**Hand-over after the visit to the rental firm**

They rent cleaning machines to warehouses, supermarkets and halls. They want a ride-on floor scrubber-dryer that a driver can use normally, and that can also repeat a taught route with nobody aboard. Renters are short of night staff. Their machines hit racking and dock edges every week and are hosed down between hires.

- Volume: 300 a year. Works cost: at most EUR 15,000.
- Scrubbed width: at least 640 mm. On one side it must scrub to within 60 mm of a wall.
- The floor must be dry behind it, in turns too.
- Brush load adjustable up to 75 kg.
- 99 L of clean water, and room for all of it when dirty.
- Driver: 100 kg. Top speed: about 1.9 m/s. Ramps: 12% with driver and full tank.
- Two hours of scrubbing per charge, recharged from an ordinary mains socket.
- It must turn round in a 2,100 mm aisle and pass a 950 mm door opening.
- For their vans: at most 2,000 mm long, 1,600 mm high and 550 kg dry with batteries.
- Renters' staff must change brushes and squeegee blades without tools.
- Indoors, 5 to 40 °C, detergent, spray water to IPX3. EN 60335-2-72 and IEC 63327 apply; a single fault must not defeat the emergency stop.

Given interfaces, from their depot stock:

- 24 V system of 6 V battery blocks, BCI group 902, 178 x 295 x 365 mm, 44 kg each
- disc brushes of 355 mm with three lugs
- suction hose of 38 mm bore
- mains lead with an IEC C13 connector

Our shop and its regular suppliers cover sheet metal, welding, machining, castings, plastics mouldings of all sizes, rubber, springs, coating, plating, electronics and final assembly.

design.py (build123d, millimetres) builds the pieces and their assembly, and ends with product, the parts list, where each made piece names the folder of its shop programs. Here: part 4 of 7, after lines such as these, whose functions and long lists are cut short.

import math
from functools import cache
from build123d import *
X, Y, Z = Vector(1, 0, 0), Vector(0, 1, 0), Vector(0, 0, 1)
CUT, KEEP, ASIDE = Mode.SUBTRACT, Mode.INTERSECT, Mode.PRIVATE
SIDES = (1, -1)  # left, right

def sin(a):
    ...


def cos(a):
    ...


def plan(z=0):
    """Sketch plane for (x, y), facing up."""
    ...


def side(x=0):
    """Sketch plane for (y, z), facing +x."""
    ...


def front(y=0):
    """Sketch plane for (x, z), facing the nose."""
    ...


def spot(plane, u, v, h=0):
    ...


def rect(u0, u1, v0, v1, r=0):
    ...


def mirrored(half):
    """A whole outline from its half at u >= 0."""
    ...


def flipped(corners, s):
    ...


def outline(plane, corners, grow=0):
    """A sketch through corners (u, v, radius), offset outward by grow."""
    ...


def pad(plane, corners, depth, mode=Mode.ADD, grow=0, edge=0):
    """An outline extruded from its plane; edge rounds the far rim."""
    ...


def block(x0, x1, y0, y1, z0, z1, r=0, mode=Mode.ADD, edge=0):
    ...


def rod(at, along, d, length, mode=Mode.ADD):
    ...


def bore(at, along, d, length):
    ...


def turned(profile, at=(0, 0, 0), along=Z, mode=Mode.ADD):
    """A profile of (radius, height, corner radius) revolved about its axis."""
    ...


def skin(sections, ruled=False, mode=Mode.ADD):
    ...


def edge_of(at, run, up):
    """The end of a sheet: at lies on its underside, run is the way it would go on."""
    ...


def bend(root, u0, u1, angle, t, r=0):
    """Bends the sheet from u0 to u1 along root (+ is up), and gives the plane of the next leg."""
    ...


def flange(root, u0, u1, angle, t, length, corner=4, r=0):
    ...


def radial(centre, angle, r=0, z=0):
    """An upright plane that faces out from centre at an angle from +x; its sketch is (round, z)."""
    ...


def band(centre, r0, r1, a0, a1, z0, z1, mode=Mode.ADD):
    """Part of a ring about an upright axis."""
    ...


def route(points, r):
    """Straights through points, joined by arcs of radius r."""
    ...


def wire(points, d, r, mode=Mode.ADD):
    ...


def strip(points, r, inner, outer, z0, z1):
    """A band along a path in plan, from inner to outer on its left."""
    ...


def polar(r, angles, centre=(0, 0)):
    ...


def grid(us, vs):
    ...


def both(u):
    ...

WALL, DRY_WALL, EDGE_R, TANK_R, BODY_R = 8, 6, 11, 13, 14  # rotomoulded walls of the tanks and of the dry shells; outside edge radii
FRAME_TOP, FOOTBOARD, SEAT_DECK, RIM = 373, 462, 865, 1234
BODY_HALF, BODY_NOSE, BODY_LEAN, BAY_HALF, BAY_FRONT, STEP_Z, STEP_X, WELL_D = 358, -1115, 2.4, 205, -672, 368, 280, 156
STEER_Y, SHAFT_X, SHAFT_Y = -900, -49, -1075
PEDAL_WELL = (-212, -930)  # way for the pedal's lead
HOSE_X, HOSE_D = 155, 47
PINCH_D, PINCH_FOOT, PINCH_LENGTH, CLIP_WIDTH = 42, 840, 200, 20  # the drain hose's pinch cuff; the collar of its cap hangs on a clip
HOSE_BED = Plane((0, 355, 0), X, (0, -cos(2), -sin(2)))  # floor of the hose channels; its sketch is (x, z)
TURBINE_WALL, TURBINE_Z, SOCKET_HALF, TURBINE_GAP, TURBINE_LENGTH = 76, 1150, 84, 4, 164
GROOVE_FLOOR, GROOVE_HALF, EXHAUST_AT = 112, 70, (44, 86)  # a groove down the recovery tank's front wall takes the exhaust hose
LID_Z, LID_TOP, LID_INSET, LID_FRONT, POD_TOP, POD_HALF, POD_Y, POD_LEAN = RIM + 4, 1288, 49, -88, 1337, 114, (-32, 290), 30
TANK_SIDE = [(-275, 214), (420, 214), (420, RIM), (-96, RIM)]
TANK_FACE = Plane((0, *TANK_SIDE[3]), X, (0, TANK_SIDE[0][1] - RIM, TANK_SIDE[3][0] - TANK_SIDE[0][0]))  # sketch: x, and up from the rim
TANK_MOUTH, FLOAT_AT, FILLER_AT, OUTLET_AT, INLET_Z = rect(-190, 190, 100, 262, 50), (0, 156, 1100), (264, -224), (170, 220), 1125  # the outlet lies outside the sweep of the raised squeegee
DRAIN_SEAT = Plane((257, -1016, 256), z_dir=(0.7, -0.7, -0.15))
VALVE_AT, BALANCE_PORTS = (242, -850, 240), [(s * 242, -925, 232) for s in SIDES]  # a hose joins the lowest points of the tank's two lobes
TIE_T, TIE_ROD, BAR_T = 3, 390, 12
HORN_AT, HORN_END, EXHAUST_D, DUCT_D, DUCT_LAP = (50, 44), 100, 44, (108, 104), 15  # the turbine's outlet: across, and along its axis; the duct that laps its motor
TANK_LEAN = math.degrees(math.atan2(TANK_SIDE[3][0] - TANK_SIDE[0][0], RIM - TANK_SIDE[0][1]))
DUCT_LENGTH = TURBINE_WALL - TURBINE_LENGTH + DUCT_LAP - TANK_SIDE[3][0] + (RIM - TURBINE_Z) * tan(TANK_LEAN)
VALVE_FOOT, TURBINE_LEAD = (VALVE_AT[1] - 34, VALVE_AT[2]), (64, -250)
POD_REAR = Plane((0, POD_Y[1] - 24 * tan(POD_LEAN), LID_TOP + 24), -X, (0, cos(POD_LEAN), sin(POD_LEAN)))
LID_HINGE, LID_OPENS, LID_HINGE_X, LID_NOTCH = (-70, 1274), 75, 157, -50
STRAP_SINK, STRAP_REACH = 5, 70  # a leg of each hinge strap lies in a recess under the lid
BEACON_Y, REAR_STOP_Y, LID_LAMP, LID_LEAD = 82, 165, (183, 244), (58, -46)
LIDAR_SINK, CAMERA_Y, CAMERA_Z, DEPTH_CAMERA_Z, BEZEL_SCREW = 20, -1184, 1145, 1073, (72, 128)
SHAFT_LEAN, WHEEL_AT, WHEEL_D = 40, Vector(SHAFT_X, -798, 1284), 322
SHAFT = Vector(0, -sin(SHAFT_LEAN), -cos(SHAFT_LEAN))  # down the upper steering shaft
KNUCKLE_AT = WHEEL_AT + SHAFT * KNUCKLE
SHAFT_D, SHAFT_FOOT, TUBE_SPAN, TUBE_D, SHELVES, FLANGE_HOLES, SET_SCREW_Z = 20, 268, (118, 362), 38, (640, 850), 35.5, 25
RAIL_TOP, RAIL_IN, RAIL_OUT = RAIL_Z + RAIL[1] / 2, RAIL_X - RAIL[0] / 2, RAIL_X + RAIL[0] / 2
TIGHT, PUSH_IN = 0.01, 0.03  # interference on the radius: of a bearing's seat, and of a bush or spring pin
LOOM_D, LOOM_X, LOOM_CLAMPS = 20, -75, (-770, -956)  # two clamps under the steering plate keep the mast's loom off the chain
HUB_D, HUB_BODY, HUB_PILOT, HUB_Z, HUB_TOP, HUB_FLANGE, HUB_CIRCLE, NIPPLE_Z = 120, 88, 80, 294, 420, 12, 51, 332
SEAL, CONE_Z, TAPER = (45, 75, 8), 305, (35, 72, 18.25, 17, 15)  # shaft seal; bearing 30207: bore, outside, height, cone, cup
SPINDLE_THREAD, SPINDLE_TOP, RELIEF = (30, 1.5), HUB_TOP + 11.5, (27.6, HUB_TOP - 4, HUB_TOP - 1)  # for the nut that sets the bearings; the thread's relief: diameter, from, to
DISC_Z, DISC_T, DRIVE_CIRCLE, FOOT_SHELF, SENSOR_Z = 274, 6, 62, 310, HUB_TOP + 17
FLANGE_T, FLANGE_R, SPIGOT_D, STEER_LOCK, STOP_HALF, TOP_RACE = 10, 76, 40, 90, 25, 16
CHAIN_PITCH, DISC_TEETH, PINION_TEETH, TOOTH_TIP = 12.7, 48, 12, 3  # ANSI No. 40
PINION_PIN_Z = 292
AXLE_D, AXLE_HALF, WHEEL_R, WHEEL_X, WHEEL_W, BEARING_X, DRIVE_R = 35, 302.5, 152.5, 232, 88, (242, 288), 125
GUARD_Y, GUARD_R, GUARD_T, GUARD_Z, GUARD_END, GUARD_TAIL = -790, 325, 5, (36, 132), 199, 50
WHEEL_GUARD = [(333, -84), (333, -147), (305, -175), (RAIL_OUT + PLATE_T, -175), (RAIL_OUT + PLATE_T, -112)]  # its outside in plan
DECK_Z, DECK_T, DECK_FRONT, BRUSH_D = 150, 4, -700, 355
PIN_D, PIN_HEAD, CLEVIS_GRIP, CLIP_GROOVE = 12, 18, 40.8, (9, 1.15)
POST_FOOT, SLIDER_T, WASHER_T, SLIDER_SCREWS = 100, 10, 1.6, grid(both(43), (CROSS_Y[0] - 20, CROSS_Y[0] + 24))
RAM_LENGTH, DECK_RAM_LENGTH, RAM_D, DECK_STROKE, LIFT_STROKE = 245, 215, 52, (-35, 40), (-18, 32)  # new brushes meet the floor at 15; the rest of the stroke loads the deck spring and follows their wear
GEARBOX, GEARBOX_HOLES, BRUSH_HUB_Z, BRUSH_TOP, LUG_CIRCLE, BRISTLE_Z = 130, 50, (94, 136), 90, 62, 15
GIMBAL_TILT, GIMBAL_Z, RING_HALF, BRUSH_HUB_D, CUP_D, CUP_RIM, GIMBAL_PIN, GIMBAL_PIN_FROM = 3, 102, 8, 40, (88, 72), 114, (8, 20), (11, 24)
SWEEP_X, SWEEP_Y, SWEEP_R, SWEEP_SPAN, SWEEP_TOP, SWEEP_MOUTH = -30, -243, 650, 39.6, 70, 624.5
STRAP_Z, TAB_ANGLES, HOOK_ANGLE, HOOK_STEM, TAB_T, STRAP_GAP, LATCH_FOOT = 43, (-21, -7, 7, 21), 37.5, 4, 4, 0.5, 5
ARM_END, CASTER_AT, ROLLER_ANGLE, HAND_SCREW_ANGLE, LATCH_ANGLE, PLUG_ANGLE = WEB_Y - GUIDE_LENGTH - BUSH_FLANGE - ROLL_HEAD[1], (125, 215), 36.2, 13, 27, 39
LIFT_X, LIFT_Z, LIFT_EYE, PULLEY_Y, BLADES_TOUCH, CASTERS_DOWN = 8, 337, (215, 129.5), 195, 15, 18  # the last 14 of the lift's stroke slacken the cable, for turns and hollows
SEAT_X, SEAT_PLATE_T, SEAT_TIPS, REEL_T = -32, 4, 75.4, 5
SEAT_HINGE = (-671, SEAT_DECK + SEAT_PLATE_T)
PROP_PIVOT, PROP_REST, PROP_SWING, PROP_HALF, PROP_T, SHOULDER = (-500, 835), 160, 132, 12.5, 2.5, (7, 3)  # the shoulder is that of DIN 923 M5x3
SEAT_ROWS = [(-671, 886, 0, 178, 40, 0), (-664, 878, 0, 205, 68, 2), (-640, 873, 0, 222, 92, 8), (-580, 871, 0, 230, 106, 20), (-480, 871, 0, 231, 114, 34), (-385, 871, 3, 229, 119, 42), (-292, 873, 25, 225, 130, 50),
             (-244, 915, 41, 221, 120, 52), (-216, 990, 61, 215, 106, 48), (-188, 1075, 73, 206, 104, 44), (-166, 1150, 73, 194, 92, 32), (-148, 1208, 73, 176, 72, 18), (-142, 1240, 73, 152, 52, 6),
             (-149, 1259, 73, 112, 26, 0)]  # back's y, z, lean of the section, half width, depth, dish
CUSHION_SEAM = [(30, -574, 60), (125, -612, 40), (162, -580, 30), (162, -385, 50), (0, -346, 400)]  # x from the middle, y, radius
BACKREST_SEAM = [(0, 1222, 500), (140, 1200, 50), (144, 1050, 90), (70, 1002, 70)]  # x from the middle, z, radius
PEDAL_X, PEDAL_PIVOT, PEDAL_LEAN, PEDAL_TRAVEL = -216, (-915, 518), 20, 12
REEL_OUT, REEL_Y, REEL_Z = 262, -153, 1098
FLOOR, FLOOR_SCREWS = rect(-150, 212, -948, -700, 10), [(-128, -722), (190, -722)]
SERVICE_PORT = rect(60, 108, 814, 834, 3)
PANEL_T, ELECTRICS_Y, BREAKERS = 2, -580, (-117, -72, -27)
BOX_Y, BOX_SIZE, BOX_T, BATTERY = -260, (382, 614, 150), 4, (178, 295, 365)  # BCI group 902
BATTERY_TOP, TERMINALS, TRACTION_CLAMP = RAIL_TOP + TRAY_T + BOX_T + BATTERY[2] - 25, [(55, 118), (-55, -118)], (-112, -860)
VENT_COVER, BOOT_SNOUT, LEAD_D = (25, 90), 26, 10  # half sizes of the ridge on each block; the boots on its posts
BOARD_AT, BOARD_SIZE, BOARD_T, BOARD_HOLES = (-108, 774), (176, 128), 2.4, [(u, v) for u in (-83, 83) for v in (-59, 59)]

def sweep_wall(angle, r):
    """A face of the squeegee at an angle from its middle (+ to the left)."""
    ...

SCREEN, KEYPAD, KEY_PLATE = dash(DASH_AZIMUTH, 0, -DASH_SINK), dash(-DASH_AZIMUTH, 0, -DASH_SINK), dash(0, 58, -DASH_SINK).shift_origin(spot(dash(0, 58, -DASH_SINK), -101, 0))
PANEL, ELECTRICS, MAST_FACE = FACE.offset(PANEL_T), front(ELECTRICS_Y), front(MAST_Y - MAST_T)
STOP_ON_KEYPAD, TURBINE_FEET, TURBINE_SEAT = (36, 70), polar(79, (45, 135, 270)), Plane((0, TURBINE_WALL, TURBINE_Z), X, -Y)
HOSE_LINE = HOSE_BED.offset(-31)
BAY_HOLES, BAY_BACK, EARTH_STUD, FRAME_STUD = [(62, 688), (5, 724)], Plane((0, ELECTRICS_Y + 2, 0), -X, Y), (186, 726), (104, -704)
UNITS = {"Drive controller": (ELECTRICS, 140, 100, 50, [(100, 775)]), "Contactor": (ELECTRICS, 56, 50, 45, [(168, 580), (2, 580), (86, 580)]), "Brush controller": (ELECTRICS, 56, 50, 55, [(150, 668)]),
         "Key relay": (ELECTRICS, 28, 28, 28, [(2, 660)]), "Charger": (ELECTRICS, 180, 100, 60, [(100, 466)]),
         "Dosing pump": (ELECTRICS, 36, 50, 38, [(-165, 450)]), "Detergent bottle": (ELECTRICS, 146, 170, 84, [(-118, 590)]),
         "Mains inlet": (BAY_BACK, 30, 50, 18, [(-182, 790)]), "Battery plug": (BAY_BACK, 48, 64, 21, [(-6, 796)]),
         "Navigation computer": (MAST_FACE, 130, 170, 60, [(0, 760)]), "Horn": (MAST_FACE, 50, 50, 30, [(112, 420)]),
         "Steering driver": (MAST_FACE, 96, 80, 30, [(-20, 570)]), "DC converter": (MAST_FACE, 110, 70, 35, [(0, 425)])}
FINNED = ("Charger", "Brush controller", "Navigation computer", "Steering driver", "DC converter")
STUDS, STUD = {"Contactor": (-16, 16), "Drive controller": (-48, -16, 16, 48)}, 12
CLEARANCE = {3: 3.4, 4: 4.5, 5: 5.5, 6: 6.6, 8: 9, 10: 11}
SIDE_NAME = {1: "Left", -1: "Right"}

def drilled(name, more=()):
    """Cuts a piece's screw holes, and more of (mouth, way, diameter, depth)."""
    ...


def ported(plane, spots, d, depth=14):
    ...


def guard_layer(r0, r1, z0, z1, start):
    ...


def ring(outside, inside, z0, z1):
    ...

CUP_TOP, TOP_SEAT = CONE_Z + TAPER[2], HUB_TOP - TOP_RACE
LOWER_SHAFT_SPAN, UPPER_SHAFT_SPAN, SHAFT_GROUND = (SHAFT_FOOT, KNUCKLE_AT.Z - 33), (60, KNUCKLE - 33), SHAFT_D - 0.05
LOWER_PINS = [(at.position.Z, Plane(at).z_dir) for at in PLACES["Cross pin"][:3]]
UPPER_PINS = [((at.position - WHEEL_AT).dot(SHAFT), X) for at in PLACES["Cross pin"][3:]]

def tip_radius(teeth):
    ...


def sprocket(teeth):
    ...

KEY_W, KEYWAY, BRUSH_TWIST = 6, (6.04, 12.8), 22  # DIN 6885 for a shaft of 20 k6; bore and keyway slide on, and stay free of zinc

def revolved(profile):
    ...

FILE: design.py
def make_electrical_plate():
    half = BAY_HALF - 4
    with BuildPart() as p:
        pad(front(ELECTRICS_Y + 2), rect(-half, half, 396, 848), 2)
        for s in SIDES:
            flange(edge_of((s * half, ELECTRICS_Y, 0), X * s, Y), *sorted((s * 396, s * 848)), 90, 2, 32)
        drilled("Electrical plate", ported(ELECTRICS, [(BOARD_AT[0] + u, BOARD_AT[1] + v) for u, v in BOARD_HOLES], 4.2, 6) + ported(ELECTRICS, BAY_HOLES, 40, 6))
    return p.part


def make_splash_shield():
    """Roof and wall of the detergent's corner: the door opens on nothing live, and a spill falls to the deck."""
    x, z, depth = -41, 694, 87
    with BuildPart() as p:
        block(4 - BAY_HALF, x, ELECTRICS_Y - depth, ELECTRICS_Y, z, z + 2)
        flange(edge_of((x, ELECTRICS_Y, z), X, Z), 0, depth, -90, 2, 176, 0)
    return p.part


def on_prop(y, z):
    """Where a point of the shut seat lies on the stowed prop, once the seat is tipped and the prop raised."""
    turn = lambda at, angle: Pos(0, *at) * Rot(X=angle) * Pos(0, -at[0], -at[1])
    return (turn(PROP_PIVOT, -PROP_SWING) * turn(SEAT_HINGE, SEAT_TIPS) * Pos(0, y, z)).position


def prop_tip(off):
    """The y of the seat plate's underside that the raised prop meets, off its middle line."""
    a, b = (on_prop(y, SEAT_DECK).Z for y in (0, 1))
    return (PROP_PIVOT[1] + off - a) / (b - a)


def make_seat_prop():
    """Its tongue goes into the slot of the tipped seat plate, which rests on its shoulder."""
    (y, z), (far, step, near) = PROP_PIVOT, (prop_tip(off) for off in (-PROP_HALF, 6 - PROP_HALF, PROP_HALF))
    tip = [on_prop(*corner) for corner in ((far, SEAT_DECK), (far, SEAT_DECK + 6), (step, SEAT_DECK + 6), (step, SEAT_DECK), (near, SEAT_DECK))]
    with BuildPart() as p:
        pad(side(0.25 - BAY_HALF), [(y - PROP_HALF, z + PROP_HALF, 12), (y - PROP_HALF, z - PROP_HALF, 12), *[(q.Y, q.Z) for q in tip]], PROP_T)
        bore((-BAY_HALF, y, z), X, SHOULDER[0] + 0.3, 4)
    return p.part


def make_seat_plate():
    with BuildPart() as p:
        pad(plan(SEAT_DECK), [(-240, -664, 6), (240, -664, 6), (240, -290, 6), (202, -290, 4), (202, -168, 6), (-240, -168, 6)], SEAT_PLATE_T)
        block(-20, 20, -188, -160, SEAT_DECK, SEAT_HINGE[1], 4, CUT)  # way for the leads to the lid
        block(-BAY_HALF - 1.5, -BAY_HALF + 4.5, prop_tip(6 - PROP_HALF) - 1, prop_tip(-PROP_HALF) + 12, SEAT_DECK, SEAT_HINGE[1], 0.5, CUT)  # slot for the prop
        drilled("Seat plate", ported(plan(SEAT_HINGE[1]), [(SEAT_X, -450)], 30))
    return p.part


def make_reel_bracket():
    z, root, lean, t = SEAT_DECK + SEAT_PLATE_T, -203, 19, REEL_T
    with BuildPart() as p:
        block(SEAT_X - 190, SEAT_X + 190, root, -170, z, z + t)
        leg = bend(edge_of((SEAT_X, root, z), -Y, Z), -190, 190, 90 + lean, t)
        rise = (REEL_Y - leg.origin.Y - t * (1 - cos(lean))) / sin(lean)
        pad(leg, mirrored([(190, 0), (190, 20, 10), (REEL_OUT + 14, rise - 14), (REEL_OUT + 14, rise), (REEL_OUT - 70, rise), (REEL_OUT - 70, rise - 14), (110, 24, 10)]), t)
        for s in SIDES:
            flange(leg.shift_origin(spot(leg, 0, rise)), *sorted((s * (REEL_OUT - 70), s * (REEL_OUT + 14))), -lean, t, 102, 8)
        block(-20, 20, -188, -160, z, z + t, 4, CUT)  # way for the leads to the lid
        drilled("Reel bracket")
    return p.part


def make_strap_hook():
    with BuildPart() as p:
        pad(side(), [(-30, -7, 4), (8, -15), (8, 15), (-30, 7, 4)], 2)
        flange(edge_of((0, 8, 0), Y, X), -15, 15, 90, 2, 16)
        drilled("Strap hook")
    return p.part


def make_turbine_cover():
    """Cooling air comes in by the slots inside the duct, and leaves by those below."""
    middle = (TURBINE_Z - RIM) / cos(TANK_LEAN)
    with BuildPart() as p:
        pad(TANK_FACE, rect(-125, 125, -316, -14, 8), 2)
        for half, v in [*zip((30, 40, 44, 44, 40, 30), (middle + 13 * k - 32.5 for k in range(6))), *[(40, v) for v in range(-290, -190, 13)]]:
            pad(TANK_FACE, rect(-half, half, v - 3, v + 3, 3), 2, CUT)
        drilled("Turbine cover", ported(TANK_FACE.offset(2), [TURBINE_LEAD], 30))
    return p.part


def make_cooling_duct():
    """Parts the motor's fresh air from the warm air in the socket."""
    with BuildPart() as p:
        turned(rect(DUCT_D[1] / 2, DUCT_D[0] / 2, 0, 2 * DUCT_LENGTH))
        pad(Plane((0, 0, DUCT_LENGTH), X, (0, sin(TANK_LEAN), cos(TANK_LEAN))), rect(-80, 80, -80, 80), 100, CUT)
    return p.part


def make_beacon_plate():
    with BuildPart() as p:
        block(-72, 72, 10, 206, POD_TOP, POD_TOP + 2, 8)
        drilled("Beacon plate", ported(plan(POD_TOP + 2), [(0, REAR_STOP_Y)], 22.3) + ported(plan(POD_TOP + 2), [(0, BEACON_Y)], 15))
    return p.part


def make_key_plate():
    with BuildPart() as p:
        pad(KEY_PLATE, rect(-36, 36, -39, 39, 10), 2)
        drilled("Key plate", ported(KEY_PLATE.offset(2), [(0, 0)], 22.3))
    return p.part


def make_floor_plate():  # bridges the well over the spindle
    with BuildPart() as p:
        pad(plan(FOOTBOARD), FLOOR, 2)
        drilled("Floor plate")
    return p.part


def make_floor_mat():
    with BuildPart() as p:
        pad(plan(FOOTBOARD + 2), FLOOR, 3)
        drilled("", ported(plan(FOOTBOARD + 5), FLOOR_SCREWS, 12))
    return p.part


def make_turbine_gasket():  # the turbine's feet let it be squeezed by a third
    return ring(100, 58, TURBINE_GAP - 6, TURBINE_GAP)


def make_main_board():
    with BuildPart() as p:
        block(*both(-BOARD_SIZE[0] / 2), *both(-BOARD_SIZE[1] / 2), 0, BOARD_T)
        drilled("", ported(plan(BOARD_T), BOARD_HOLES, 3.2))
    return p.part


# ---------------------------------------------------------------- bought units
def make_rear_wheel():
    """Its centre, with seats for two 6205 bearings."""
    near, far, seat = BEARING_X[0] - WHEEL_X, BEARING_X[1] - WHEEL_X, 26 - TIGHT
    return revolved([(seat, near), (42, near, 3), (42, 42), (103, 42), (105, 2), (117, 2), (117, WHEEL_W - 2), (106, WHEEL_W - 2, 2), (100, 62, 4), (42, 62), (40, far + 15, 3), (seat, far + 15), (seat, far), (23, far), (23, near + 15), (seat, near + 15)])


def make_rear_tread():
    grooves = [(WHEEL_R - depth, z + w) for z in (20, 36, 52, 68) for depth, w in ((0, -1.5), (3, -1.5), (3, 1.5), (0, 1.5))]
    return revolved([(117, 0), (WHEEL_R, 0, 6), *grooves, (WHEEL_R, WHEEL_W, 6), (117, WHEEL_W)])


def make_bearing_6205_outer():
    return ring(52, 34, 0, 15)


def make_bearing_6205_inner():
    return ring(33.6, 25, 0, 15)


def make_bearing_6206_outer():
    return revolved([(31, 0), (31, TOP_RACE), (21, TOP_RACE), (21, 12), (27, 12), (27, 4), (21, 4), (21, 0)])


def make_bearing_6206_inner():
    """With its row of balls."""
    return revolved([(15, 0), (20.8, 0), (20.8, 4.05), (26.9, 4.05), (26.9, 11.95), (20.8, 11.95), (20.8, TOP_RACE), (15, TOP_RACE)])


def make_bearing_6804_outer():
    return ring(32, 24.2, 0, 7)


def make_bearing_6804_inner():
    return ring(23.8, 20, 0, 7)


def make_taper_cup():
    return revolved([(36, CUP_TOP - TAPER[4]), (36, CUP_TOP), (29.2, CUP_TOP), (33, CUP_TOP - TAPER[4])])


def make_taper_cone():
    return revolved([(TAPER[0] / 2, CONE_Z), (32.9, CONE_Z), (32.9, CUP_TOP - TAPER[4]), (29.42, CONE_Z + TAPER[3]), (TAPER[0] / 2, CONE_Z + TAPER[3])])


def make_shaft_seal():
    """Its lip is stretched over the spindle's collar."""
    r0, r1, z = SEAL[0] / 2, SEAL[1] / 2 + 0.1, HUB_Z + 1
    return revolved([(r0 + 1, z), (r1, z), (r1, z + SEAL[2]), (r1 - 2.5, z + SEAL[2]), (r1 - 2.5, z + 2.5), (r0 + 3, z + 2.5), (r0 + 3, z + 7), (r0 + 0.5, z + 7), (r0 - 0.4, z + 5.5)])


def make_spindle_nut():
    r = SPINDLE_THREAD[0] / 2
    with BuildPart() as p:
        turned([(r, 0), (19, 0), (22, 1.5), (22, 8), (19, 10.9), (r, 10.9)])
        for a in range(0, 360, 90):
            pad(radial((0, 0), a, 19.5), rect(-2.5, 2.5, 0, 11), 4, CUT)
    return p.part


def make_grease_nipple():
    with BuildPart() as p:
        turned([(0, -5.5), (3, -5.5), (3, 3), (2.4, 5), (3.25, 8), (2, 10.5), (0, 10.5)])
        pad(plan(), polar(4, range(0, 360, 60)), 3)
    return p.part


def make_wheel_drive():
    with BuildPart() as p:
        turned([(0, -150), (48, -150, 8), (52, -118), (65, -112, 4), (65, 100), (61, 100), (61, 106), (65, 106), (65, 124, 6), (50, 150, 16), (0, 150)], (0, 0, DRIVE_R), X)
        pad(side(42), [(-82, DRIVE_R - 82, 80), (82, DRIVE_R - 82, 80), (82, DRIVE_R + 30, 60), (50, DISC_Z - 10), (-50, DISC_Z - 10), (-82, DRIVE_R + 30, 60)], 22)
        rod((0, 0, DISC_Z - 20), Z, 160, 20)
        block(-112, -60, -25, 25, DRIVE_R + 50, DRIVE_R + 88, 5)  # terminal box
        drilled("Wheel drive")
    return p.part


def make_drive_wheel():
    with BuildPart() as p:
        turned([(65.2, -40), (DRIVE_R, -40, 14), (DRIVE_R, 40, 14), (65.2, 40)], (0, 0, DRIVE_R), X)
    return p.part


def make_pinion():
    with BuildPart() as p:
        sprocket(PINION_TEETH)
        rod((0, 0, DISC_Z + DISC_T), Z, 36, 22)
        bore((0, 0, DISC_Z), Z, SHAFT_D, 40)
        bore((0, -20, PINION_PIN_Z), Y, 6, 40)
    return p.part


def make_chain():
    def loop(z0, z1, out, mode):
        a, b = Vector(0, STEER_Y, z0), Vector(SHAFT_X, SHAFT_Y, z0)
        ra, rb, way = tip_radius(DISC_TEETH) + out, tip_radius(PINION_TEETH) + out, (b - a).normalized()
        lean = math.degrees(math.acos((ra - rb) / (b - a).length))
        u, v = way.rotate(Axis.Z, lean), way.rotate(Axis.Z, -lean)
        rim = Wire([Edge.make_three_point_arc(a + u * ra, a - way * ra, a + v * ra), Edge.make_line(a + v * ra, b + v * rb), Edge.make_three_point_arc(b + v * rb, b + way * rb, b + u * rb), Edge.make_line(b + u * rb, a + u * ra)])
        extrude(Face(rim), z1 - z0, Z, mode=mode)

    with BuildPart() as p:
        loop(DISC_Z - 2.5, DISC_Z + DISC_T + 2.5, 3, Mode.ADD)
        loop(DISC_Z - 2.5, DISC_Z + DISC_T + 2.5, -8.5, CUT)
        loop(DISC_Z - 0.5, DISC_Z + DISC_T + 0.5, 0, CUT)
    return p.part


def make_flange_bearing():
    with BuildPart() as p:
        pad(plan(), [(62, 0, 10), (0, 34, 26), (-62, 0, 10), (0, -34, 26)], 8)
        rod((0, 0, 0), Z, 50, 20)
        bore((0, 0, 0), Z, 30.2, 20)
        drilled("", ported(plan(8), grid(both(FLANGE_HOLES), [0]), CLEARANCE[6]))
    return p.part


def make_flange_bearing_insert():
    with BuildPart() as p:
        turned(rect(SHAFT_D / 2, 15, 2, 30))
        bore((0, 0, SET_SCREW_Z), -Y, 5, 15)
    return p.part


def make_set_screw():
    return revolved([(0, -5), (1.9, -5), (2.5, -4.4), (2.5, 0), (1.3, 0), (1.3, -2), (0, -2)])


def yoke(pin_way):
    with BuildPart() as p:
        turned(rect(SHAFT_D / 2, 18, 32, 62))
        for x in (12, -17):
            pad(side(x), [(-6.5, -6.5, 6), (6.5, -6.5, 6), (5, 36), (-5, 36)], 5)
        bore((-20, 0, 0), X, 8.1, 40)
        bore(Z * 47 - pin_way * 20, pin_way, 6, 40)
    return p.part


def make_lower_yoke():
    return yoke(X)


def make_upper_yoke():
    return yoke(Y)


def make_joint_cross():
    with BuildPart() as p:
        for way in (X, SHAFT.cross(X)):
            rod(KNUCKLE_AT - way * 17, way, 8, 34)
        add(Solid.make_box(14, 14, 14, Plane(KNUCKLE_AT - (X + SHAFT + SHAFT.cross(X)) * 7, X, SHAFT)))
    return p.part


def make_steering_motor():
    z = SHELVES[0]
    with BuildPart() as p:
        block(-46, 83, -40, 33, z, z + 58, 12)
        turned([(0, 0), (27, 0), (27, 120, 5), (0, 120)], (55, -3, z + 58))
        bore((0, 0, z), Z, 36.2, 60)
        drilled("Steering motor")
    return p.part


def make_steering_motor_hub():
    with BuildPart() as p:
        turned(rect(SHAFT_D / 2, 18, SHELVES[0] + 1, SHELVES[0] + 80))
        bore((-20, 0, LOWER_PINS[1][0]), X, 6, 40)
    return p.part


def make_steering_wheel():
    r = WHEEL_D / 2 - 13.5
    with BuildPart() as p:
        Torus(r, 13.5)
        turned([(0, 34), (33, 36, 10), (33, 70, 20), (18, 78), (18, 100), (0, 100)])
        for angle, root, tip in ((14, 30, 20), (166, 30, 20), (270, 17, 17)):
            spoke = [outline(radial((0, 0), angle, out), rect(-w, w, z - t, z + t, t - 1)) for out, w, z, t in ((8, root, 60, 16), (70, root * 0.75, 40, 11), (r - 4, tip, 3, 8))]
            skin(spoke)
        bore((0, 0, UPPER_SHAFT_SPAN[0]), Z, SHAFT_D, 50)
        bore((-20, 0, UPPER_PINS[1][0]), X, 6, 40)
    return p.part


def make_angle_sensor():
    with BuildPart() as p:
        rod((0, 0, SENSOR_Z), Z, 36, 11)
        drilled("Angle sensor")
    return p.part


def make_magnet():  # the angle sensor's target, centred by a cap on the spindle's thread while its glue sets
    with BuildPart() as p:
        rod((0, 0, 0), Z, 6, 4)
    return p.part


RAM_PISTON = 95


def actuator(stroke):
    with BuildPart() as p:
        pad(side(-13), rect(-14, 14, -14, 24, 10), 26)
        turned([(0, 20), (RAM_D / 2, 20, 6), (RAM_D / 2, 155, 8), (0, 155)])
        bore((0, 0, RAM_PISTON + stroke[0]), Z, 28.2, stroke[1] - stroke[0] + 6)
        bore((0, 0, RAM_PISTON), Z, 22.2, 80)
        bore((-13, 0, 0), X, PIN_D + 0.1, 26)
    return p.part


def make_deck_actuator():
    return actuator(DECK_STROKE)


def make_lift_actuator():
    return actuator(LIFT_STROKE)


def make_actuator_rod(length):
    with BuildPart() as p:
        turned([(0, RAM_PISTON), (14, RAM_PISTON), (14, RAM_PISTON + 6), (11, RAM_PISTON + 6), (11, length - 10), (0, length - 10)])
        rod((-13, 0, length), X, 28, 26)
        bore((-13, 0, length), X, PIN_D + 0.1, 26)
    return p.part

def make_actuator_clip():
    with BuildPart() as p:
        pad(front(-30), [(LIFT_X + u, v, r) for u, v, r in mirrored([(50, RAIL_TOP, 0), (50, RAIL_TOP - 5.5, 0), (31, RAIL_TOP - 5.5, 0), (31, LIFT_Z - 31, 30)])], 20)
        pad(front(-30), rect(LIFT_X - RAM_D / 2, LIFT_X + RAM_D / 2, LIFT_Z - RAM_D / 2, LIFT_Z + 60, RAM_D / 2), 20, CUT)
        drilled("Actuator clip")
    return p.part


def make_brush_motor():
    half, top = GEARBOX / 2, DECK_Z + 80
    with BuildPart() as p:
        block(-half, half, -half, half, DECK_Z, top, 8, edge=3)
        turned([(0, 0), (46, 0), (46, 6), (30, 8), (28, 18, 4), (0, 18)], (0, 0, top))
        turned([(0, 50), (50, 50, 6), (56, 76), (56, 96), (54, 96), (54, 280), (56, 280), (56, 308, 5), (12, 308), (10, 311), (0, 311)], (0, 0, DECK_Z + 61), X)
        for at in polar(38, range(30, 360, 60)):
            rod((*at, top + 5), Z, 9, 6)
        for s in SIDES:
            pad(front(s * half), rect(-40, 40, DECK_Z + 14, top - 14, 3), s * 2, CUT)
        bore((0, 0, DECK_Z), Z, 25.2, 40)
        drilled("Brush motor")
    return p.part


def make_brush_motor_shaft():
    with BuildPart() as p:
        turned([(0, BRUSH_HUB_Z[0] + 0.5), (10, BRUSH_HUB_Z[0] + 0.5), (10, BRUSH_HUB_Z[1]), (12.5, BRUSH_HUB_Z[1]), (12.5, DECK_Z + 39), (0, DECK_Z + 39)])
        block(0, KEYWAY[1] - 0.3, -KEY_W / 2, KEY_W / 2, BRUSH_HUB_Z[0] + 4, BRUSH_HUB_Z[1] - 4)
        drilled("Brush motor shaft")
    return p.part


def make_washer():
    return ring(12, 6.4, 0, WASHER_T)


def make_hub_washer():
    return ring(28, CLEARANCE[8], BRUSH_HUB_Z[0] - 3, BRUSH_HUB_Z[0])


def make_gimbal_pin():
    r, length = GIMBAL_PIN[0] / 2 + PUSH_IN, GIMBAL_PIN[1]
    return revolved([(2.7, 0), (r - 0.3, 0), (r, 1), (r, length - 1), (r - 0.3, length), (2.7, length)])


def make_brush():
    with BuildPart() as p:
        turned([(90, BRISTLE_Z), (BRUSH_D / 2, BRISTLE_Z), (165, 62), (170, 62), (170, 78, 4), (100, BRUSH_TOP), (40, BRUSH_TOP), (40, 62), (95, 62)])
        for at in polar(LUG_CIRCLE, (0, 120, 240)):
            turned([(0, 0), (6, 0), (6, 4.2), (10, 4.2), (10, 9, 2), (0, 9)], (*at, BRUSH_TOP))
    return p.part


def make_star_knob(lobes=6):
    with BuildPart() as p:
        rod((0, 0, 0), Z, 24, 22)
        pad(plan(20), [(*polar(r, [360 / lobes * (k + 0.5) + a])[0], c) for k in range(lobes) for r, a, c in ((28, -14, 3), (28, 14, 3), (7 + 2 * lobes, 180 / lobes, 4))], 12, edge=1.5)
        bore((0, 0, 0), Z, 8, 32)
    return p.part


def make_hand_screw():
    with BuildPart() as p:
        turned([(0, 0), (14, 0), (14, 4), (10, 6), (10, 38), (0, 38)])
        block(-8, 8, -29, 29, 34, 48, 7, edge=3)
        bore((0, 0, 0), Z, 8, 28)
    return p.part


def make_caster_fork():
    with BuildPart() as p:
        pad(side(-15), [(-22, SWEEP_TOP), (22, SWEEP_TOP), (10, 20, 8), (-10, 20, 8)], 30)
        block(-12, 12, -40, 40, 0, 61, mode=CUT)
        rod((-15, 0, 30), X, 8, 30)
        bore((0, 0, 61), Z, 8, 9)
    return p.part


def make_caster_wheel():
    with BuildPart() as p:
        turned([(4.1, -11.5), (30, -11.5, 5), (30, 11.5, 5), (4.1, 11.5)], (0, 0, 30), X)
    return p.part


def latch_foot(a0, a1):
    band((SWEEP_X, SWEEP_Y), SWEEP_R + 1.5, SWEEP_R + LATCH_FOOT, 90 - LATCH_ANGLE - a0, 90 - LATCH_ANGLE - a1, STRAP_Z - 10, STRAP_Z + 10)


def make_strap_latch():
    """Shut past centre: base and lever on the short strap, and the loop that reaches over the gap to the keeper."""
    seat = sweep_wall(LATCH_ANGLE, SWEEP_R)
    with BuildPart() as p:
        latch_foot(STRAP_GAP, 8.3)
        pad(seat.offset(1.6), rect(-40, -10, STRAP_Z - 9, STRAP_Z + 9, 2), 10)
        pad(seat.offset(9), rect(-74, -10, STRAP_Z - 9, STRAP_Z + 9, 4), 3)
        pad(seat.offset(5), rect(-32, 27, STRAP_Z - 14, STRAP_Z + 14, 4), 3)
        pad(seat.offset(5), rect(-10, 24, STRAP_Z - 11, STRAP_Z + 11, 1), 3, CUT)
        drilled("Strap latch")
    return p.part


def make_latch_keeper():
    seat = sweep_wall(LATCH_ANGLE, SWEEP_R)
    with BuildPart() as p:
        latch_foot(-STRAP_GAP, -4.5)
        pad(seat.offset(2), rect(14, 24, STRAP_Z - 8, STRAP_Z + 8), 9)
        pad(seat.offset(8), rect(14, 29, STRAP_Z - 8, STRAP_Z + 8), 3)
        drilled("Latch keeper")
    return p.part


def make_hose_cuff():
    return revolved([(18, 6), (27, 6, 1), (27, 10), (25, 12), (25, 38), (27, 39), (27, 44), (23, 46), (23, 52), (18, 52)])


def make_front_bristles():
    with BuildPart() as p:
        guard_layer(GUARD_R, GUARD_R + 6, 34, 57, GUARD_END + 4)
        guard_layer(GUARD_R + 1, GUARD_R + 4, 3, 34, GUARD_END + 4)
        drilled("Front bristles")
    return p.part


def wheel_bristles(s):
    path = flipped([*WHEEL_GUARD[:3], (250, WHEEL_GUARD[2][1])], s)
    with BuildPart() as p:
        strip(path, 6, 0, 6 * s, 22, 44)
        strip(path, 6, s, 4 * s, 3, 22)
        drilled(f"{SIDE_NAME[s]} wheel bristles")
    return p.part


def make_left_wheel_bristles():
    return wheel_bristles(1)


def make_right_wheel_bristles():
    return wheel_bristles(-1)


def make_seat():
    def section(y, z, lean, half, depth, dish):
        plane = Plane((SEAT_X, y, z), X, (0, -cos(lean), -sin(lean)))
        top = [(0.55, 0), (0.9, 0.06 * depth), (1, 0.5 * depth), (0.94, 0.92 * depth), (0.82, depth - 0.1 * dish), (0.66, depth - 0.8 * dish), (0.4, depth - dish)]
        points = [(0, 0), *top, (0, depth - dish), *[(-u, v) for u, v in top[::-1]]]
        knots = [0, 3, 5, 6, 7, 8, 9, 10.5, 13, 15.5, 17, 18, 19, 20, 21, 23, 26]
        return Face(Wire([Edge.make_spline([spot(plane, u * half, v) for u, v in points], periodic=True, parameters=knots)]))

    with BuildPart() as p:
        eased = [[p + (q - p) * f for p, q in zip(a, b)] for a, b in zip(SEAT_ROWS, SEAT_ROWS[1:]) for f in (0.25, 0.75)]
        foam = skin([section(*row) for row in (SEAT_ROWS[0], *eased, SEAT_ROWS[-1])], mode=ASIDE)
        add(foam)
        for plane, half in ((plan(930), CUSHION_SEAM), (front(-160), BACKREST_SEAM)):
            panel = [(SEAT_X + u, v, r) for u, v, r in mirrored(half)]
            seam = pad(plane, panel, 150, ASIDE, 2) - pad(plane, panel, 150, ASIDE, -2)
            add(max((seam - Pos(plane.z_dir * -3) * foam).solids(), key=lambda s: s.volume), mode=CUT)
        block(-400, 400, -800, 0, 800, SEAT_DECK + 9, mode=CUT)
        block(SEAT_X - 160, SEAT_X + 160, -610, -300, SEAT_DECK + SEAT_PLATE_T, SEAT_DECK + 30, 30)  # steel pan
        drilled("Seat")
    return p.part


def make_seat_hinge_leaf():
    with BuildPart() as p:
        pad(PANEL, rect(-190, 190, 840, 861), 2)
        rod((-190, *SEAT_HINGE), X, 4, 380)
        for x in (-190, -60, 20, 150):
            rod((x, *SEAT_HINGE), X, 8, 40)
            block(x, x + 40, SEAT_HINGE[0], SEAT_HINGE[0] + 4.5, 857, SEAT_HINGE[1])
        drilled("Seat hinge leaf")
    return p.part


def make_seat_hinge_strap():
    with BuildPart() as p:
        block(-190, 190, SEAT_HINGE[0] + 6, -646, SEAT_HINGE[1], SEAT_HINGE[1] + 2)
        for x, length in ((-149.8, 89.6), (-19.8, 39.6), (60.2, 89.6)):
            rod((x, *SEAT_HINGE), X, 8, length)
            block(x, x + length, SEAT_HINGE[0], SEAT_HINGE[0] + 7, SEAT_HINGE[1], SEAT_HINGE[1] + 2)
        bore((-190, *SEAT_HINGE), X, 4.1, 380)
        drilled("Seat hinge strap")
    return p.part


def make_lid_hinge_leaf():
    y, z = LID_HINGE
    stop = y - 16 * cos(LID_OPENS) + 2 * sin(LID_OPENS)
    with BuildPart() as p:
        block(-48, 48, y - 15, y + 13, RIM, RIM + 5, 4)
        block(-28, 28, stop, y + 8, RIM, z - 13)
        rod((-28, y, z), X, 6, 56)
        for x in (-28, 12):
            rod((x, y, z), X, 22, 16)
            block(x, x + 16, y - 13, y + 8, RIM, z - 4)
        drilled("Lid hinge leaf")
    return p.part


def make_lid_hinge_strap():
    y, z = LID_HINGE
    with BuildPart() as p:
        pad(front(LID_NOTCH), rect(-48, 48, z - 22, z + 6, 4), 4)
        pad(side(-30), [(LID_NOTCH - 4, z - 20), (LID_NOTCH - 4, LID_Z + STRAP_SINK - 4, 8), (LID_NOTCH + STRAP_REACH, LID_Z + STRAP_SINK - 4), (LID_NOTCH + STRAP_REACH, LID_Z + STRAP_SINK), (LID_NOTCH, LID_Z + STRAP_SINK, 4), (LID_NOTCH, z - 20)], 60)
        block(-11.8, 11.8, y, LID_NOTCH, z - 6, z + 6)
        rod((-11.8, y, z), X, 22, 23.6)
        block(-10, 10, y - 16, y, z - 2, z + 2)  # stop finger
        bore((-20, y, z), X, 6.1, 40)
        drilled("Lid hinge strap")
    return p.part


def treadle(turn=0):
    plane = Plane((PEDAL_X, *PEDAL_PIVOT), X, (0, sin(PEDAL_LEAN - turn), cos(PEDAL_LEAN - turn)))
    return plane.offset(6)


def make_pedal_base():
    y, z = PEDAL_PIVOT
    with BuildPart() as p:
        block(PEDAL_X - 43, PEDAL_X + 43, -1000, -860, FOOTBOARD, FOOTBOARD + 4, 4)
        block(PEDAL_X - 58, PEDAL_X + 58, -870, -840, FOOTBOARD, FOOTBOARD + 4, 4)
        for x in (PEDAL_X - 43, PEDAL_X + 39):
            pad(side(x), [(-1000, FOOTBOARD), (-862, FOOTBOARD), (-866, 500, 6), (y - 14, z + 20, 16), (-965, 512, 10)], 4)
        rod((PEDAL_X - 45, y, z), X, 8, 90)
        rod((PEDAL_X - 45, -961, 502), X, 6, 90)
        block(PEDAL_X - 8, PEDAL_X + 8, -966, -956, FOOTBOARD, 560)  # toe stop
        block(PEDAL_X + 14, PEDAL_X + 30, -876, -866, FOOTBOARD, 560)  # heel stop
        pad(treadle(PEDAL_TRAVEL), rect(-9, 9, -100, 0), 80, CUT)
        pad(treadle(), rect(13, 31, 0, 100), 80, CUT)
        drilled("Pedal base", ported(plan(FOOTBOARD + 4), [PEDAL_WELL], 10))
    return p.part


def make_pedal():
    with BuildPart() as p:
        pad(treadle(), mirrored([(32, -104, 22), (38, 0, 100), (32, 104, 18)]), 12, edge=3)
        for v in range(-84, 90, 21):
            pad(treadle().offset(12), rect(-26, 26, v - 4, v + 4, 3), 3)
        rod((PEDAL_X - 38.7, *PEDAL_PIVOT), X, 18, 77.4)
        bore((PEDAL_X - 40, *PEDAL_PIVOT), X, 8.1, 80)
    return p.part


def make_strap_reel():
    with BuildPart() as p:
        turned([(0, -55), (34, -55, 4), (34, 55, 4), (0, 55)], (0, -44, 0))
        block(-20, 20, -20, 0, -40, 42, 2)
        drilled("Strap reel")
    return p.part


def make_strap_end():
    with BuildPart() as p:
        block(-3, 3, -92, -78, -27, 27)
        wire([(0, -92, -33), (0, -92, 33), (0, -103, 33), (0, -103, -24)], 4, 5)
    return p.part


def make_lidar():
    with BuildPart() as p:
        block(-30, 30, -30, 30, 0, 20, 4, edge=2)
        turned([(0, 20), (26, 20), (26, 26), (24, 26), (19, 58, 3), (0, 58)])
        drilled("Lidar")
    return p.part


def make_camera():
    with BuildPart() as p:
        turned([(0, 0), (18, 0), (18, 15, 2), (13, 15), (9, 11), (7, 11), (5, 14, 6), (0, 14)])
        drilled("Camera")
    return p.part


def make_depth_camera():
    face = front(CAMERA_Y)
    with BuildPart() as p:
        pad(face, rect(-35, 35, DEPTH_CAMERA_Z - 39, DEPTH_CAMERA_Z + 39, 9), 16, edge=2)
        for v, h in ((-22, 7), (0, 11), (22, 7)):
            pad(face.offset(14), rect(-17, 17, DEPTH_CAMERA_Z + v - h, DEPTH_CAMERA_Z + v + h, 4), 3, CUT)
        drilled("Depth camera")
    return p.part


def make_side_depth_camera():
    with BuildPart() as p:
        block(-22, 22, -6, 6, 0, 9, 3)
        for u in (-14, 0, 14):
            block(u - 5, u + 5, -4, 4, 8.4, 9, 2, CUT)
        drilled("Side depth camera")
    return p.part


def make_amber_lamp():
    return revolved([(0, -16), (7, -16), (7.5, -15), (7.5, 3), (10, 3), (8, 9, 5), (0, 9)])


def make_lamp_grommet():
    """The lamp spreads it in a hole of 19, whatever the wall."""
    return revolved([(7.3, -12), (9.3, -12), (9.8, -9), (9.8, 0), (14, 0), (14, 3, 1), (7.3, 3)])


def make_stop_button():
    return revolved([(0, -32), (11, -32), (11, 0), (19, 0), (19, 4), (12, 6), (12, 18), (19, 19), (19, 26, 4), (0, 27)])


def make_key_switch():
    with BuildPart() as p:
        turned([(0, -30), (11, -30), (11, 0), (15, 0), (13, 10, 2), (0, 10)])
        pad(side(-1), mirrored([(4, 9), (4, 16), (11, 20, 3), (11, 36, 8)]), 2)
    return p.part


def make_panel_nut():
    return ring(30, 22, 0, 5)


def make_touchscreen():
    with BuildPart() as p:
        pad(SCREEN, rect(-74, 74, -100, 100, 8), 4)
        pad(SCREEN, rect(-60, 60, -88, 88, 4), 8, edge=1.5)
        pad(SCREEN.offset(7), rect(-48, 48, -76, 76), 2, CUT)
        drilled("Touchscreen")
    return p.part


def make_keypad():
    with BuildPart() as p:
        pad(KEYPAD, rect(-72, 72, -100, 100, 8), 6)
        for u, v in grid((-24, 30), (-32, -10, 12, 34)) + grid((-40, 0, 40), [-72]):
            pad(KEYPAD.offset(6), rect(u - 12, u + 12, v - 8, v + 8, 5), 1)
        drilled("Keypad", ported(KEYPAD.offset(6), [STOP_ON_KEYPAD], 22.3))
    return p.part


def make_beacon_base():
    with BuildPart() as p:
        turned([(0, 0), (35, 0), (33, 32), (0, 32)], (0, BEACON_Y, POD_TOP + 2))
        drilled("Beacon base")
    return p.part


def make_beacon_lens():
    with BuildPart() as p:
        turned([(0, 0), (32, 0), (31, 29, 6), (0, 30)], (0, BEACON_Y, POD_TOP + 34))
    return p.part


def make_start_button():
    with BuildPart() as p:
        pad(POD_REAR, rect(-60, 60, -15, 15, 4), 3)
        turned([(0, 3), (14, 3), (14, 9), (10, 9), (9, 12, 2), (0, 12)], POD_REAR.origin, POD_REAR.z_dir)
        drilled("Start button")
    return p.part


def make_port_plug():
    with BuildPart() as p:
        pad(PANEL, SERVICE_PORT, 4, grow=3, edge=1.5)
        pad(PANEL, SERVICE_PORT, -6, grow=0.3)
        pad(PANEL, rect(102, 108, 816, 832, 2), 9, edge=1.5)
    return p.part


def make_breaker_strip():
    with BuildPart() as p:
        pad(PANEL, rect(-151, 7, 806, 838, 4), 2)
        pad(PANEL, rect(-128, -16, 812, 832), -30)
        for u in BREAKERS:
            turned([(0, 2), (9, 2), (9, 6), (6, 7), (6, 16, 3), (0, 16)], spot(PANEL, u, 822), PANEL.z_dir)
        drilled("Breaker strip")
    return p.part


def make_filler_cap():
    with BuildPart() as p:
        turned([(32, -WALL), (34.4, -WALL), (34.95, -WALL + 1), (34.95, 0), (44, 0), (44, 12), (32, 12)], (*FILLER_AT, SEAT_DECK))
        pad(plan(SEAT_DECK + 10), [(*polar(r, [36 * k + a], FILLER_AT)[0], 2) for k in range(10) for r, a in ((56, -10), (56, 10), (51, 13), (51, 23))], 20)
        turned([(0, 30), (46, 30), (20, 37, 40), (0, 37)], (*FILLER_AT, SEAT_DECK))
    return p.part


def make_tank_grommet():
    """Squeezed by a seventh between a hole of 26 and a spigot of 20."""
    return revolved([(9.7, -WALL - 3), (13, -WALL - 3), (13.8, -WALL - 0.2), (13.2, -WALL - 0.2), (13.2, 0), (16, 0), (16, 2), (9.7, 2)])


def make_drain_plug():
    with BuildPart() as p:
        turned([(0, -WALL - 6), (9.5, -WALL - 6), (10.5, -WALL - 3), (10, -WALL - 3), (10, 2), (16, 2), (16, 26, 3), (0, 26)], DRAIN_SEAT.origin, DRAIN_SEAT.z_dir)
    return p.part


def make_solution_valve():
    x, y, z = VALVE_AT
    with BuildPart() as p:
        rod((x - 6, y, z), X, 20, 16)
        block(x - 40, x - 4, y - 18, y + 62, z - 16, z + 16, 6)
        rod((x - 4, y, z), X, 28, 2)
        pad(side(x - 8), rect(y - 44, y - 10, z - 9, z + 9, 4), 4)  # foot
        rod((x - 4, *VALVE_FOOT), X, 14, 4)
        turned([(0, 0), (19, 0), (17, 52, 8), (0, 52)], (x - 22, y + 4, z - 16), -Z)  # filter bowl
        block(x - 38, x - 6, y + 30, y + 60, z - 50, z - 16, 4)  # solenoid
        bore((x - 20, y, z), X, 12, 30)
        drilled("Solution valve")
    return p.part


def make_turbine():
    """A bypass turbine: the wet air leaves its fan by the horn, and the motor draws cooling air of its own through its end cap."""
    (u, h), end = HORN_AT, TURBINE_LENGTH
    with BuildPart() as p:
        turned([(0, TURBINE_GAP), (70, TURBINE_GAP, 6), (70, 80, 6), (50, 84), (50, end, 4), (40, end), (40, end - 4), (12, end - 4), (12, end), (0, end)])
        rod((u, 0, h), -Y, 38, HORN_END)
        turned([(0, 0), (24, 0), (24, 22), (67, 22), (67, 66), (0, 66)], mode=CUT)
        bore((u, 0, h), -Y, 34, HORN_END)
        for a in range(15, 360, 30):
            pad(radial((0, 0), a, 46), rect(-6, 6, 94, 118), 6, CUT)
        for at in TURBINE_FEET:
            foot = Plane((0, 0, 0), Vector(*at), Z)
            pad(foot.offset(TURBINE_GAP), rect(56, 87, -8, 8, 7), 4)
            rod((*at, 0), Z, 14, TURBINE_GAP)
        drilled("Turbine")
    return p.part


EXHAUST_PATH = [spot(TURBINE_SEAT, HORN_AT[0], v, HORN_AT[1]) for v in (28 - HORN_END, -250)] + [Vector(*EXHAUST_AT, z) for z in (690, RAIL_TOP - 12)]


def make_exhaust_hose():
    """Leads the turbine's wet air down the tank's groove and out under the frame."""
    with BuildPart() as p:
        wire(EXHAUST_PATH, EXHAUST_D, 200)
        wire(EXHAUST_PATH, 37.4, 200, CUT)
    return p.part


def make_lid_gasket():
    """Pushed over the edge of the tank's mouth; the vacuum draws the lid down, which squeezes its bead by over a quarter."""
    with BuildPart() as p:
        pad(plan(RIM - WALL - 4), TANK_MOUTH, WALL + 4, grow=8)
        pad(plan(RIM - WALL), TANK_MOUTH, WALL, CUT, 12)
        pad(plan(RIM - WALL), TANK_MOUTH, WALL)
        pad(plan(RIM), TANK_MOUTH, LID_Z - RIM + 2.4, grow=14)
        pad(plan(RIM + 3), TANK_MOUTH, 10, CUT, 1)
        pad(plan(RIM - WALL - 4), TANK_MOUTH, 20, CUT, -5)
    return p.part


def make_float_grommet():
    return revolved([(24.7, -WALL - 1.5), (27.5, -WALL - 1.5), (28.3, -WALL + 1), (28.3, 0), (32, 0), (32, 2), (24.7, 2)])


def make_tank_elbow():
    with BuildPart() as p:
        turned([(0, -WALL - 6), (9.5, -WALL - 6), (10.5, -WALL - 3), (10, -WALL - 3), (10, 2), (14, 2), (14, 4), (10, 4), (10, 24, 3), (0, 24)])
        rod((0, 0, 14), X, 16, 26)
        bore((0, 0, 20), -Z, 13, WALL + 26)
        bore((0, 0, 14), X, 12, 26)
    return p.part


def make_tank_nipple():  # straight, so that the balance hose passes the solution valve
    return revolved([(6, -WALL - 6), (9.5, -WALL - 6), (10.5, -WALL - 3), (10, -WALL - 3), (10, 2), (14, 2), (14, 5), (7.5, 5), (7.5, 18), (8, 18), (7, 26), (6, 26)])


def make_vent_nipple():
    return revolved([(4, -WALL - 6), (9.5, -WALL - 6), (10.5, -WALL - 3), (10, -WALL - 3), (10, 2), (14, 2), (14, 5), (5.5, 5), (5.5, 18), (6.2, 18), (5, 26), (4, 26)])


def make_level_switch():
    return revolved([(0, -62), (8, -62, 2), (8, -24), (5, -22), (5, -WALL - 6), (9.5, -WALL - 6), (10.5, -WALL - 3), (10, -WALL - 3), (10, 2), (15, 2), (15, 8, 1), (0, 8)])


def make_float_cage():
    """Its ball shuts the way to the turbine before the water reaches the inlet."""
    mouth, (x, y, z) = Vector(0, TURBINE_WALL + WALL, TURBINE_Z), FLOAT_AT
    elbow = [mouth + Y * 2, (x, y, TURBINE_Z), (x, y, z - 2)]
    with BuildPart() as p:
        turned([(21, -WALL - 3.5), (24.5, -WALL - 3.5), (25.5, -WALL - 1.5), (25, -WALL - 1.5), (25, 2), (32, 2), (32, 6), (21, 6)], mouth, Y)
        wire(elbow, 48, 36)
        turned([(0, 0), (40, 0, 2), (38, -100, 8), (0, -100), (0, -97), (35, -97), (37, -4), (0, -4)], FLOAT_AT)
        wire([mouth, elbow[1], (x, y, z - 6)], 41, 36, CUT)
        for a in range(0, 360, 45):
            pad(radial((x, y), a, 30), rect(-7, 7, z - 86, z - 16), 14, CUT)
    return p.part


def corrugated(points, r):
    path = route(points, r)
    count = 2 * round(path.length / 14)
    circle = lambda k, d: Face(Wire.make_circle(d / 2, Plane(path @ (k / count), X - (path % (k / count)) * (path % (k / count)).X, path % (k / count))))
    skin([circle(k, HOSE_D - 4 * (k % 2)) for k in range(count + 1)], True)


HOSE_CUFF = [(0, -WALL - 5), (20.5, -WALL - 5), (22.5, -WALL - 0.2), (21.4, -WALL - 0.2), (21.4, 0), (24, 0), (24, 2), (0, 2)]  # squeezed in a hole of 42, with a lip behind the wall


def hose_point(s, v):
    return spot(HOSE_LINE, s * HOSE_X, v)


def make_suction_hose():
    """Its clipped length, with the elbow that enters the tank."""
    elbow = [hose_point(-1, 1070), hose_point(-1, INLET_Z), spot(HOSE_BED, -HOSE_X, INLET_Z, 6)]
    with BuildPart() as p:
        corrugated([hose_point(-1, 340), hose_point(-1, 1075)], 0)
        wire(elbow, 42, 25)
        turned(HOSE_CUFF, spot(HOSE_BED, -HOSE_X, INLET_Z), -HOSE_BED.z_dir)
        rod(elbow[0], HOSE_BED.y_dir, 52, 26)
        wire([hose_point(-1, 330), elbow[1], spot(HOSE_BED, -HOSE_X, INLET_Z, 14)], 36, 25, CUT)
    return p.part


DRAIN_Z, SPIGOT_FROM, SPIGOT_LENGTH = 189, 30, 34
DRAIN_KNEE, DRAIN_LOOP = Vector(*OUTLET_AT, DRAIN_Z), Vector(HOSE_X, 480, DRAIN_Z)
DRAIN_WAY = (DRAIN_LOOP - DRAIN_KNEE).normalized()
DRAIN_SPIGOT = [DRAIN_KNEE + DRAIN_WAY * (SPIGOT_FROM + way) for way in (0, SPIGOT_LENGTH)]


def make_drain_elbow():
    """Welded into the tank's floor."""
    floor = TANK_SIDE[0][1]
    path = [(*OUTLET_AT, floor + WALL), DRAIN_KNEE, DRAIN_SPIGOT[1]]
    with BuildPart() as p:
        wire(path, 38, 22)
        turned([(0, -3), (28, -3), (28, 0), (20.95, 0), (20.95, WALL), (0, WALL)], (*OUTLET_AT, floor))
        wire(path, 32, 22, CUT)
    return p.part


def make_hose_clamp():
    middle = DRAIN_SPIGOT[0] + DRAIN_WAY * SPIGOT_LENGTH / 2
    with BuildPart() as p:
        rod(middle - DRAIN_WAY * 6, DRAIN_WAY, HOSE_D + 1.2, 12)
        rod(middle + DRAIN_WAY.cross(Z) * 27 - Z * 14, Z, 10, 26)
        bore(middle - DRAIN_WAY * 6, DRAIN_WAY, HOSE_D - 0.4, 12)
    return p.part


def make_drain_hose():
    cuff, end = DRAIN_SPIGOT
    path = [end, DRAIN_LOOP, (HOSE_X, 440, 320), hose_point(1, 385), hose_point(1, 845)]
    with BuildPart() as p:
        corrugated([end + DRAIN_WAY * 2, *path[1:]], 60)
        rod(cuff, DRAIN_WAY, HOSE_D, SPIGOT_LENGTH + 2)
        turned([(0, 0), (25, 0), (25, 36), (PINCH_D / 2, 38), (PINCH_D / 2, PINCH_LENGTH), (27, PINCH_LENGTH), (27, 226), (29, 228), (29, 236), (27, 238), (27, 246), (29, 248), (29, 256), (25, 260), (25, 282, 4), (0, 282)], hose_point(1, PINCH_FOOT), HOSE_BED.y_dir)  # pinch cuff and cap
        bore(cuff, DRAIN_WAY, 37.4, SPIGOT_LENGTH + 1)
        wire([*path[:-1], hose_point(1, 1100)], 35, 60, CUT)
    return p.part


def hose_clip(d, mouth):
    half = CLIP_WIDTH / 2
    with BuildPart() as p:
        pad(front(half), mirrored([(20, 0), (30, 10), (30, 40, 8), (21, 47)]), CLIP_WIDTH)
        bore((0, -half, 31), Y, d, CLIP_WIDTH)
        block(-mouth / 2, mouth / 2, -half, half, 31, 50, mode=CUT)
        block(-7, 7, -half, half, 3, 20, mode=CUT)
        bore((0, 0, 0), Z, CLEARANCE[6], 4)
    return p.part


def make_hose_clip():
    return hose_clip(HOSE_D, 40)


def make_cuff_clip():
    return hose_clip(PINCH_D, 36)


def make_battery():
    w, l, h = BATTERY
    with BuildPart() as p:
        solid = block(-w / 2, w / 2, -l / 2, l / 2, 0, h - 25, 10, ASIDE)
        add(solid.fillet(6, solid.faces().sort_by(Axis.Z)[0].edges()))
        block(-VENT_COVER[0], VENT_COVER[0], -VENT_COVER[1], VENT_COVER[1], h - 25, h - 17, 8)
        for x, y in TERMINALS:
            rod((x, y, h - 25), Z, 20, 25)
    return p.part

def boxed(name):
    plane, w, h, depth, _ = UNITS[name]
    with BuildPart() as p:
        block(-w / 2, w / 2, -h / 2, h / 2, 0, depth, 5, edge=3)
        block(-9, 9, -h / 2 - 16, h / 2 + 16, 0, 4, 4)
        for u in STUDS.get(name, []):
            rod((u, 0, depth), Z, 8, STUD)
        if name in FINNED:
            add([block(u - 3, u + 3, -h, h, depth - 5, depth, mode=ASIDE) for u in range(15 - w // 2, w // 2 - 10, 10)], mode=CUT)
        drilled("", ported(plan(4), grid([0], both(h / 2 + 8)), CLEARANCE[4 if plane is MAST_FACE else 5]))
    return p.part


def make_main_fuse():
    """Clamped on the plus post, which its housing covers, so that no length of lead is unfused."""
    with BuildPart() as p:
        block(-15, 62, -15, 15, 0, 12, 8)
        block(22, 62, -13, 13, 12, 28, 3, edge=2)
        turned([(0, 12), (13, 12), (13, 26, 3), (0, 26)])
        bore((0, 0, 0), Z, 20, 23)
    return p.part


def make_post_boot():
    """Covers a post and its lug; the lead leaves by the snout."""
    with BuildPart() as p:
        turned([(0, -24), (12.5, -24), (12.5, 14, 4), (0, 14)])
        rod((0, 0, LEAD_D / 2), X, LEAD_D + 5, BOOT_SNOUT)
        bore((0, 0, LEAD_D / 2), X, LEAD_D + 0.6, BOOT_SNOUT)
        bore((0, 0, -24), Z, 19.4, 35.5)
    return p.part


def make_tie_rod():
    with BuildPart() as p:
        rod((0, 0, 0), -Z, 10, TIE_ROD)
    return p.part


def saddle_clip(name, d):
    r = d / 2
    with BuildPart() as p:
        block(-8, 8, -r - 16, r + 16, 0, 4, 4)
        pad(side(-8), mirrored([(r + 3, 0), (r + 3, d + 4, r + 2)]), 16)
        bore((-8, 0, r + 1), X, d, 16)
        drilled(name)
    return p.part


def make_cable_clamp():
    return saddle_clip("Cable clamp", 14)


def make_loom_clamp():
    return saddle_clip("Loom clamp", LOOM_D)


def make_standoff():
    return ring(4.2, 3, 0, 10)


def make_cross_pin():
    with BuildPart() as p:
        rod((0, 0, 0), Z, 6 + 2 * PUSH_IN, 36)
        bore((0, 0, 0), Z, 3.6, 36)
    return p.part
